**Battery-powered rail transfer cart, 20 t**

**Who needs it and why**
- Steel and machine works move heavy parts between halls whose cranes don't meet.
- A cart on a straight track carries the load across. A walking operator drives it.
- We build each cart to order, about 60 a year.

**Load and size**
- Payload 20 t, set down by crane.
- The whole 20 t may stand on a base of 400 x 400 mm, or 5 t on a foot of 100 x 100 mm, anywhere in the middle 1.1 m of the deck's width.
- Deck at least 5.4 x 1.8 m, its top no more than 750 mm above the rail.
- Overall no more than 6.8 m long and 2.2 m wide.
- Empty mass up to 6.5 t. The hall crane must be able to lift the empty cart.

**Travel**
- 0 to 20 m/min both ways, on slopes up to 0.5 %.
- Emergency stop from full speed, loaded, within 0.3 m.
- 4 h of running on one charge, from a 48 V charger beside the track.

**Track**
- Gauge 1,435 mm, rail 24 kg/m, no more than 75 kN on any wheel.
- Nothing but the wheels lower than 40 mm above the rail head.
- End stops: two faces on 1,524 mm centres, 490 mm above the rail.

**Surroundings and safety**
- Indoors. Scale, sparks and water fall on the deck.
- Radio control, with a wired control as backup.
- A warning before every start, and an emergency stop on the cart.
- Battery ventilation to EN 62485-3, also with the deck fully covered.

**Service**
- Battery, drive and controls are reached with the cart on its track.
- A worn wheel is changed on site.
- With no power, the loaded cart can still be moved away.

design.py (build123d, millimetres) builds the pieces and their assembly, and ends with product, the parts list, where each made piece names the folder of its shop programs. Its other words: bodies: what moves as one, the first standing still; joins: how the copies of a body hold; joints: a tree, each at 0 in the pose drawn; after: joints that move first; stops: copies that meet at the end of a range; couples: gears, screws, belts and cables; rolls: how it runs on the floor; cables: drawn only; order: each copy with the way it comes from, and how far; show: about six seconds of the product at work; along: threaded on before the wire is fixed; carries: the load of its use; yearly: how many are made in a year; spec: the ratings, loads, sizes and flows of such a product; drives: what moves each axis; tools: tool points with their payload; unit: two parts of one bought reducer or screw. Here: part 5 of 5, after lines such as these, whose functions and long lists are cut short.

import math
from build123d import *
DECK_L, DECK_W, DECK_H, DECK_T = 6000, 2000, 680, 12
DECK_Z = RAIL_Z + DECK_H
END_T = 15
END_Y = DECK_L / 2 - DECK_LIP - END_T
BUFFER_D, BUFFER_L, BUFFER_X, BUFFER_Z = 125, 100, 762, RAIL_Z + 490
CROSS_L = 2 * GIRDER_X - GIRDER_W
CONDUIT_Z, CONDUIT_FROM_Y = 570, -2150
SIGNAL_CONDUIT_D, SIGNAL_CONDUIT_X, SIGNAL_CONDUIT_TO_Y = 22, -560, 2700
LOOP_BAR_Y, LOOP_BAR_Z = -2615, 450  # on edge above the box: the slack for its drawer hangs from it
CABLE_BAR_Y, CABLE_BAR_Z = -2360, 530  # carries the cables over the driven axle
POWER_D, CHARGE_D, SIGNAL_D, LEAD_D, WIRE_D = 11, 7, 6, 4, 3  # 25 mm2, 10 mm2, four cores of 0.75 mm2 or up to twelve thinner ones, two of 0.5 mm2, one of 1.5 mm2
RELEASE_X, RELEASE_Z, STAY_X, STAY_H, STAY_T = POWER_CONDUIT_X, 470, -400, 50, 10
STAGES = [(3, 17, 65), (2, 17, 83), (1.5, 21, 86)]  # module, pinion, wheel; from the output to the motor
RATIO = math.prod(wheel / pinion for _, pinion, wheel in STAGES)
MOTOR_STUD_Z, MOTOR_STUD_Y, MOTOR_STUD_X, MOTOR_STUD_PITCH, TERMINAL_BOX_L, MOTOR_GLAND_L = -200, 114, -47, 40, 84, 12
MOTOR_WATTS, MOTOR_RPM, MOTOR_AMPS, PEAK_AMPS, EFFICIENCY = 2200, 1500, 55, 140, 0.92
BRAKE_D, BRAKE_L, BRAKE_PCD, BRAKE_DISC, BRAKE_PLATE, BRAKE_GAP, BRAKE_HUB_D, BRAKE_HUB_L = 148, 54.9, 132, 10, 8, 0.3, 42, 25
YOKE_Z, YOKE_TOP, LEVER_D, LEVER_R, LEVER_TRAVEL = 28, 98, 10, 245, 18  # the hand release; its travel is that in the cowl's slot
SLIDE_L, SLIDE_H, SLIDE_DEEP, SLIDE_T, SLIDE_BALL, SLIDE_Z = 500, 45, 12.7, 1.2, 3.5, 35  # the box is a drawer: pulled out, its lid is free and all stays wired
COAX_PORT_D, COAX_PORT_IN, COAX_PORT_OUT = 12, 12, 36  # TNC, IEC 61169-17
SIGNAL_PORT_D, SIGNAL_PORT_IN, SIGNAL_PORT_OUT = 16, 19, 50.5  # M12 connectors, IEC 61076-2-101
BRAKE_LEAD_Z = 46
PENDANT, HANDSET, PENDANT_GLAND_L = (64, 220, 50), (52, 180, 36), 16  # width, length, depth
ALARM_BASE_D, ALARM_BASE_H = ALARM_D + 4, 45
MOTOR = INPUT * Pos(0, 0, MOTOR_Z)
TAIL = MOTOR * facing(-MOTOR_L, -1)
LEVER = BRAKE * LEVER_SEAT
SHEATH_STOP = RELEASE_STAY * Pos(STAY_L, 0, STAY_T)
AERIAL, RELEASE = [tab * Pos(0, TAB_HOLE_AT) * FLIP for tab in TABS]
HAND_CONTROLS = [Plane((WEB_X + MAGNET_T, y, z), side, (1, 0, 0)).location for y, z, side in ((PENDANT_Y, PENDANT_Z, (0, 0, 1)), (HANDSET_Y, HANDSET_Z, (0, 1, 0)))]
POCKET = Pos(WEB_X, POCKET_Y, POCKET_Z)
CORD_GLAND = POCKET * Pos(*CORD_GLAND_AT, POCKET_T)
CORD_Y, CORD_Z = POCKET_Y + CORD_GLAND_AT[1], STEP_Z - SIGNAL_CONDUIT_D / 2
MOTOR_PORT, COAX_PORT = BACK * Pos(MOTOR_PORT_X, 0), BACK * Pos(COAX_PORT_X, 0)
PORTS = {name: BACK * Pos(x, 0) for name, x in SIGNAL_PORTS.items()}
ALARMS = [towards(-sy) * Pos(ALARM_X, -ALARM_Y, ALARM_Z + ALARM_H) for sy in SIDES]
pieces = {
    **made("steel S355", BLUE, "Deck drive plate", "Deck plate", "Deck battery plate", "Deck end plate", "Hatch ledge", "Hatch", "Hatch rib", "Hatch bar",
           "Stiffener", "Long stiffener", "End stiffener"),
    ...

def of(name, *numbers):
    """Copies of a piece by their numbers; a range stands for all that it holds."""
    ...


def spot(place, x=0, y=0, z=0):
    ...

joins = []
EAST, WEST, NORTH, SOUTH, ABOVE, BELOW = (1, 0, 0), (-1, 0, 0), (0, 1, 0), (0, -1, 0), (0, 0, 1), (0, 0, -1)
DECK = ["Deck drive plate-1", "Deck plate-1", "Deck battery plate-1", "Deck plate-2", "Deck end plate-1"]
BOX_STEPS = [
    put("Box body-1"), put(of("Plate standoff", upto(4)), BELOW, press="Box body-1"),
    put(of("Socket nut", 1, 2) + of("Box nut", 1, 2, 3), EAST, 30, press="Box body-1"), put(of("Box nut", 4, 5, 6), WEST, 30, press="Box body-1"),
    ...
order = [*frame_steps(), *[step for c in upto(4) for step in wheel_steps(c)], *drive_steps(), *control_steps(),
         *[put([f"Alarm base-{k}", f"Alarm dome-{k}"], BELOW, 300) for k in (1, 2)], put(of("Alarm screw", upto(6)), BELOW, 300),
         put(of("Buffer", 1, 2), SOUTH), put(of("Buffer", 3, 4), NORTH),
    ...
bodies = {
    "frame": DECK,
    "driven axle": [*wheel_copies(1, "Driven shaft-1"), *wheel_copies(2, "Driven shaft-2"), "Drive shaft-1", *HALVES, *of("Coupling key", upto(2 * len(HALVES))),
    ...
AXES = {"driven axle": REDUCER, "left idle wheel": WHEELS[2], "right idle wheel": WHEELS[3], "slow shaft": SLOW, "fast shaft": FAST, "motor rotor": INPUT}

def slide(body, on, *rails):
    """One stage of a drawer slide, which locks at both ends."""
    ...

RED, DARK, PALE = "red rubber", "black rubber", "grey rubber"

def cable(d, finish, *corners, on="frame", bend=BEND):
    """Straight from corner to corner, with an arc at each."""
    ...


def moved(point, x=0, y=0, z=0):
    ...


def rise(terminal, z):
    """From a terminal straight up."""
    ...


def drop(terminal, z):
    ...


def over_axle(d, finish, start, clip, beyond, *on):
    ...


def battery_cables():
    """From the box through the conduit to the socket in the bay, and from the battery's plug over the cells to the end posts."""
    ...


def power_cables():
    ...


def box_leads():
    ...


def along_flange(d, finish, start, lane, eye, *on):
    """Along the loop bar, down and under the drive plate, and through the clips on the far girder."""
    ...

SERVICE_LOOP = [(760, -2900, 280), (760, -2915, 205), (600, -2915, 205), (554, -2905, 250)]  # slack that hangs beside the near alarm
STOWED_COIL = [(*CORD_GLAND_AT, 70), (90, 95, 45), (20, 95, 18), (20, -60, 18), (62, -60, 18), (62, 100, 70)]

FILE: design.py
def field_cables():
    motor, far_port, near_port, pendant_port = [spot(port, 0, 0, SIGNAL_PORT_OUT) for port in PORTS.values()]
    gland, brake_gland = [spot(MOTOR, 0, MOTOR_STUD_Y, MOTOR_STUD_Z + s * (TERMINAL_BOX_L / 2 + MOTOR_GLAND_L)) for s in (1, -1)]
    brake, aerial, pendant = spot(TAIL, -BRAKE_D / 2, 0, BRAKE_LEAD_Z), spot(AERIAL, 0, 0, -12), spot(HAND_CONTROLS[0], 0, -PENDANT_GLAND_L, 0.7 * PENDANT[2])
    near, far = spot(ALARMS[0], ALARM_BASE_D / 2, 0, -ALARM_BASE_H / 2), spot(ALARMS[1], 0, ALARM_BASE_D / 2, -ALARM_BASE_H / 2)
    under = CABLE_BAR_Y + 50, CABLE_BAR_Z - 45
    return [over_axle(SIGNAL_D, DARK, motor, SIGNAL_D, 130, moved(gland, x=50, z=70), moved(gland, x=50), gland),
            cable(SIGNAL_D, DARK, brake_gland, moved(brake_gland, x=-28), moved(brake_gland, x=-28, y=-135), moved(brake, y=-60, z=55), moved(brake, y=-60), brake),
            over_axle(SIGNAL_D, DARK, far_port, SIGNAL_D, 50, (far_port[0], *under), (SIGNAL_CONDUIT_X, *under), (SIGNAL_CONDUIT_X, CONDUIT_FROM_Y - 70, CONDUIT_Z),
                      (SIGNAL_CONDUIT_X, far[1] - 90, CONDUIT_Z), moved(far, y=-50), far),
            along_flange(SIGNAL_D, DARK, near_port, 10, (3.2, 1.5), *SERVICE_LOOP, moved(near, x=35), near),
            along_flange(SIGNAL_D, DARK, pendant_port, 0, (-3.2, 1.5), (CROSS_L / 2 - 30, CORD_Y, CORD_Z), (*spot(CORD_GLAND)[:2], CORD_Z),
                         *[spot(POCKET, *point) for point in STOWED_COIL], moved(pendant, y=25), pendant),
            along_flange(WIRE_D, DARK, spot(COAX_PORT, 0, 0, COAX_PORT_OUT), 20, (0, -4), moved(aerial, y=110, z=-30), moved(aerial, y=80, z=45), *drop(aerial, aerial[2] + 45))]


def release_cable():
    """Its sheath runs through a spare hole of the cross member; the bare wire pulls the lever."""
    handle, stop, eye = spot(RELEASE, 0, 0, -25), spot(SHEATH_STOP, 0, 0, 18), spot(LEVER, 0, -LEVER_D / 2, LEVER_R - YOKE_TOP)
    return [cable(SIGNAL_D, DARK, *rise(handle, CONDUIT_Z), (RELEASE_X, LOOP_BAR_Y + 5, CONDUIT_Z), moved(stop, x=10, y=-490, z=40), moved(stop, x=-110, y=-300), moved(stop, x=-110), stop, bend=11),
            cable(2, "bright steel", spot(SHEATH_STOP, 0, 0, -20), eye)]


# Rails
#   48 V, 55 A rated and 140 A peak: 24 cells with the 100 A fuse in their middle, the battery's plug, 25 mm2 through the power conduit, emergency disconnect, main contactor, controller.
#     Neither pole touches the frame. A 1.5 mm2 lead from behind the disconnect feeds the controller's key input, which charges its capacitors before it closes the contactor.
#   48 V charging, 30 A, from a regulated charger that stands by the track: socket, 50 A fuse, battery, and back to B-, 10 mm2. The gauge takes 48 V from the key input, on two cores.
#   24 V, 5 A, of which 3 A are used: isolated converter, fed from behind the disconnect on 1.5 mm2, to the relay board and its 4 A fuse. Key, pendant and receiver lie behind a 0.5 A fuse.
# Loads and inputs
#   Motor, 2.2 kW: the controller's two motor studs, 25 mm2 each. Its fan sits on its shaft; there is no encoder. The controller cuts 140 A back to 55 A after 10 s, and trips on a stall.
#   The safety relay has two outputs, one in the plus and one in the return of brake and contactor, so that no single short keeps either of them on.
#   Brake, 24 V 1.3 A: relay K4, in both poles; two of the four cores to the motor's terminal box. The controller holds K4 in until the motor has slowed. A 47 V suppressor lets it bite at once.
#   Main contactor's coil, 24 V 0.5 A: the controller's contactor output, which the safety relay feeds; two cores, and two for its mirror contact.
#   Ready lamp: the safety relay, two cores.
#   Two alarms, 24 V 0.25 A each, two cores each, the far one through the signal conduit.
#     K1 sounds them when a direction is asked, and K4 until the brake is on. The controller waits 2 s before every start.
#   Stop: two channels, each on a pulsed output of the safety relay, which trips on a short between them, to 0 V or to 24 V, and won't restart until both have opened.
#     Both run through the disconnect's auxiliary contacts (four cores), the pendant's stop button, and the receiver's two stop relays, which the key bridges on pendant.
#     The first also takes in the charging socket's pilot contact, the motor's thermal switch and the hand release's contact. With the key off, both are open.
#     An open channel drops contactor, brake and the controller's enable; the red knob also breaks the 48 V rail itself.
#   Start: the button on the handset, the pendant or the box, when it is let go, and only while no direction (K1) or hold (K6) is asked and the contactor is open (its mirror contact).
#   Receiver, 24 V 0.13 A: ten cores to the board and a coaxial lead to the aerial. Pendant: twelve cores of 0.14 mm2, one of them 0 V. Key: eight cores; it feeds one of the two,
#     and K5 takes the directions from that one only. A button must give two signals to drive: its direction at 24 V (K2 or K3, which bar each other) and hold at 0 V (K6).
#     They reach the controller on its ten cores.
#   Speed, from 0 to 21.6 m/min on a fresh charge, by the knob on handset or pendant: the receiver's 0 to 5 V output on two cores to the controller, or the pendant's 0 to 5 kilohm through the board.
#     The key tells the controller which; a shorted or broken knob lead gives no speed.
cables = battery_cables() + power_cables() + box_leads() + field_cables() + release_cable()

RATED_TORQUE = MOTOR_WATTS / (MOTOR_RPM * math.pi / 30) * RATIO * EFFICIENCY
PAYLOAD_KG = 20000

product = {
    "name": "Battery rail transfer cart",
    "yearly": 60,
    "pieces": pieces,
    "bodies": bodies,
    "joins": joins,
    "joints": [*[{"name": name, "type": "hinge", "on": "frame", "moves": name, "at": spot(place), "axis": [1, 0, 0]} for name, place in AXES.items()],
               slide("left slide", "frame", "Slide middle rail-1", "Slide outer rail-1"),
               slide("control box", "left slide", "Slide inner rail-1", "Slide middle rail-1"),
               {**slide("right slide", "frame", "Slide middle rail-2", "Slide outer rail-2"), "after": {"control box": SLIDE_L / 2}}],
    "stops": [{"joint": "left slide", "at": SLIDE_L / 2, "between": ["Slide middle rail-1", "Slide outer rail-1"]},
              {"joint": "control box", "at": SLIDE_L / 2, "between": ["Slide inner rail-1", "Slide catch-1"]}],
    "couples": [{"follows": follows, "drive": drive, "ratio": -wheel_teeth / pinion_teeth, "between": between, "unit": True}
                for (_, pinion_teeth, wheel_teeth), (follows, drive, between) in zip(STAGES, (
                    ("slow shaft", "driven axle", ["Slow pinion shaft-1", "Output shaft-1"]),
                    ("fast shaft", "slow shaft", ["Fast pinion shaft-1", "Slow pinion shaft-1"]),
                    ("motor rotor", "fast shaft", ["Input pinion shaft-1", "Fast pinion shaft-1"])))],
    "drives": [{"joint": "driven axle", "by": ["Motor stator-1", "Motor armature-1"], "rated": round(RATED_TORQUE), "peak": round(RATED_TORQUE * PEAK_AMPS / MOTOR_AMPS),
                "speed": round(MOTOR_RPM * 6 / RATIO), "brake": True}],
    "rolls": {"along": [0, 1, 0], "driven_by": "driven axle",
              "wheels": [["driven axle", "Wheel-1"], ["driven axle", "Wheel-2"], ["left idle wheel", "Wheel-3"], ["right idle wheel", "Wheel-4"]]},
    "tools": [{"on": "Hatch-2", "at": [0, 0, DECK_Z], "payload_kg": PAYLOAD_KG}],
    "carries": [{"on": DECK + of("Hatch", 1, 2), "newtons": round(PAYLOAD_KG * 9.81)}],
    "cables": cables,
    "order": order,
    "show": [{"light": True, "seconds": 0.5}, {"move": {"driven axle": 360}, "seconds": 3.5}, {"move": {"driven axle": 0}, "seconds": 3.5}],
    "spec": {"size": [DECK_W, 2 * (END_Y + END_T + BUFFER_L), DECK_Z], "volts": 48, "watts": MOTOR_WATTS, "run_hours": 4,
             "loads": [{"on": "Hatch-2", "newtons": round(PAYLOAD_KG * 9.81), "way": list(BELOW)}],
             "grams": 5900000},
}
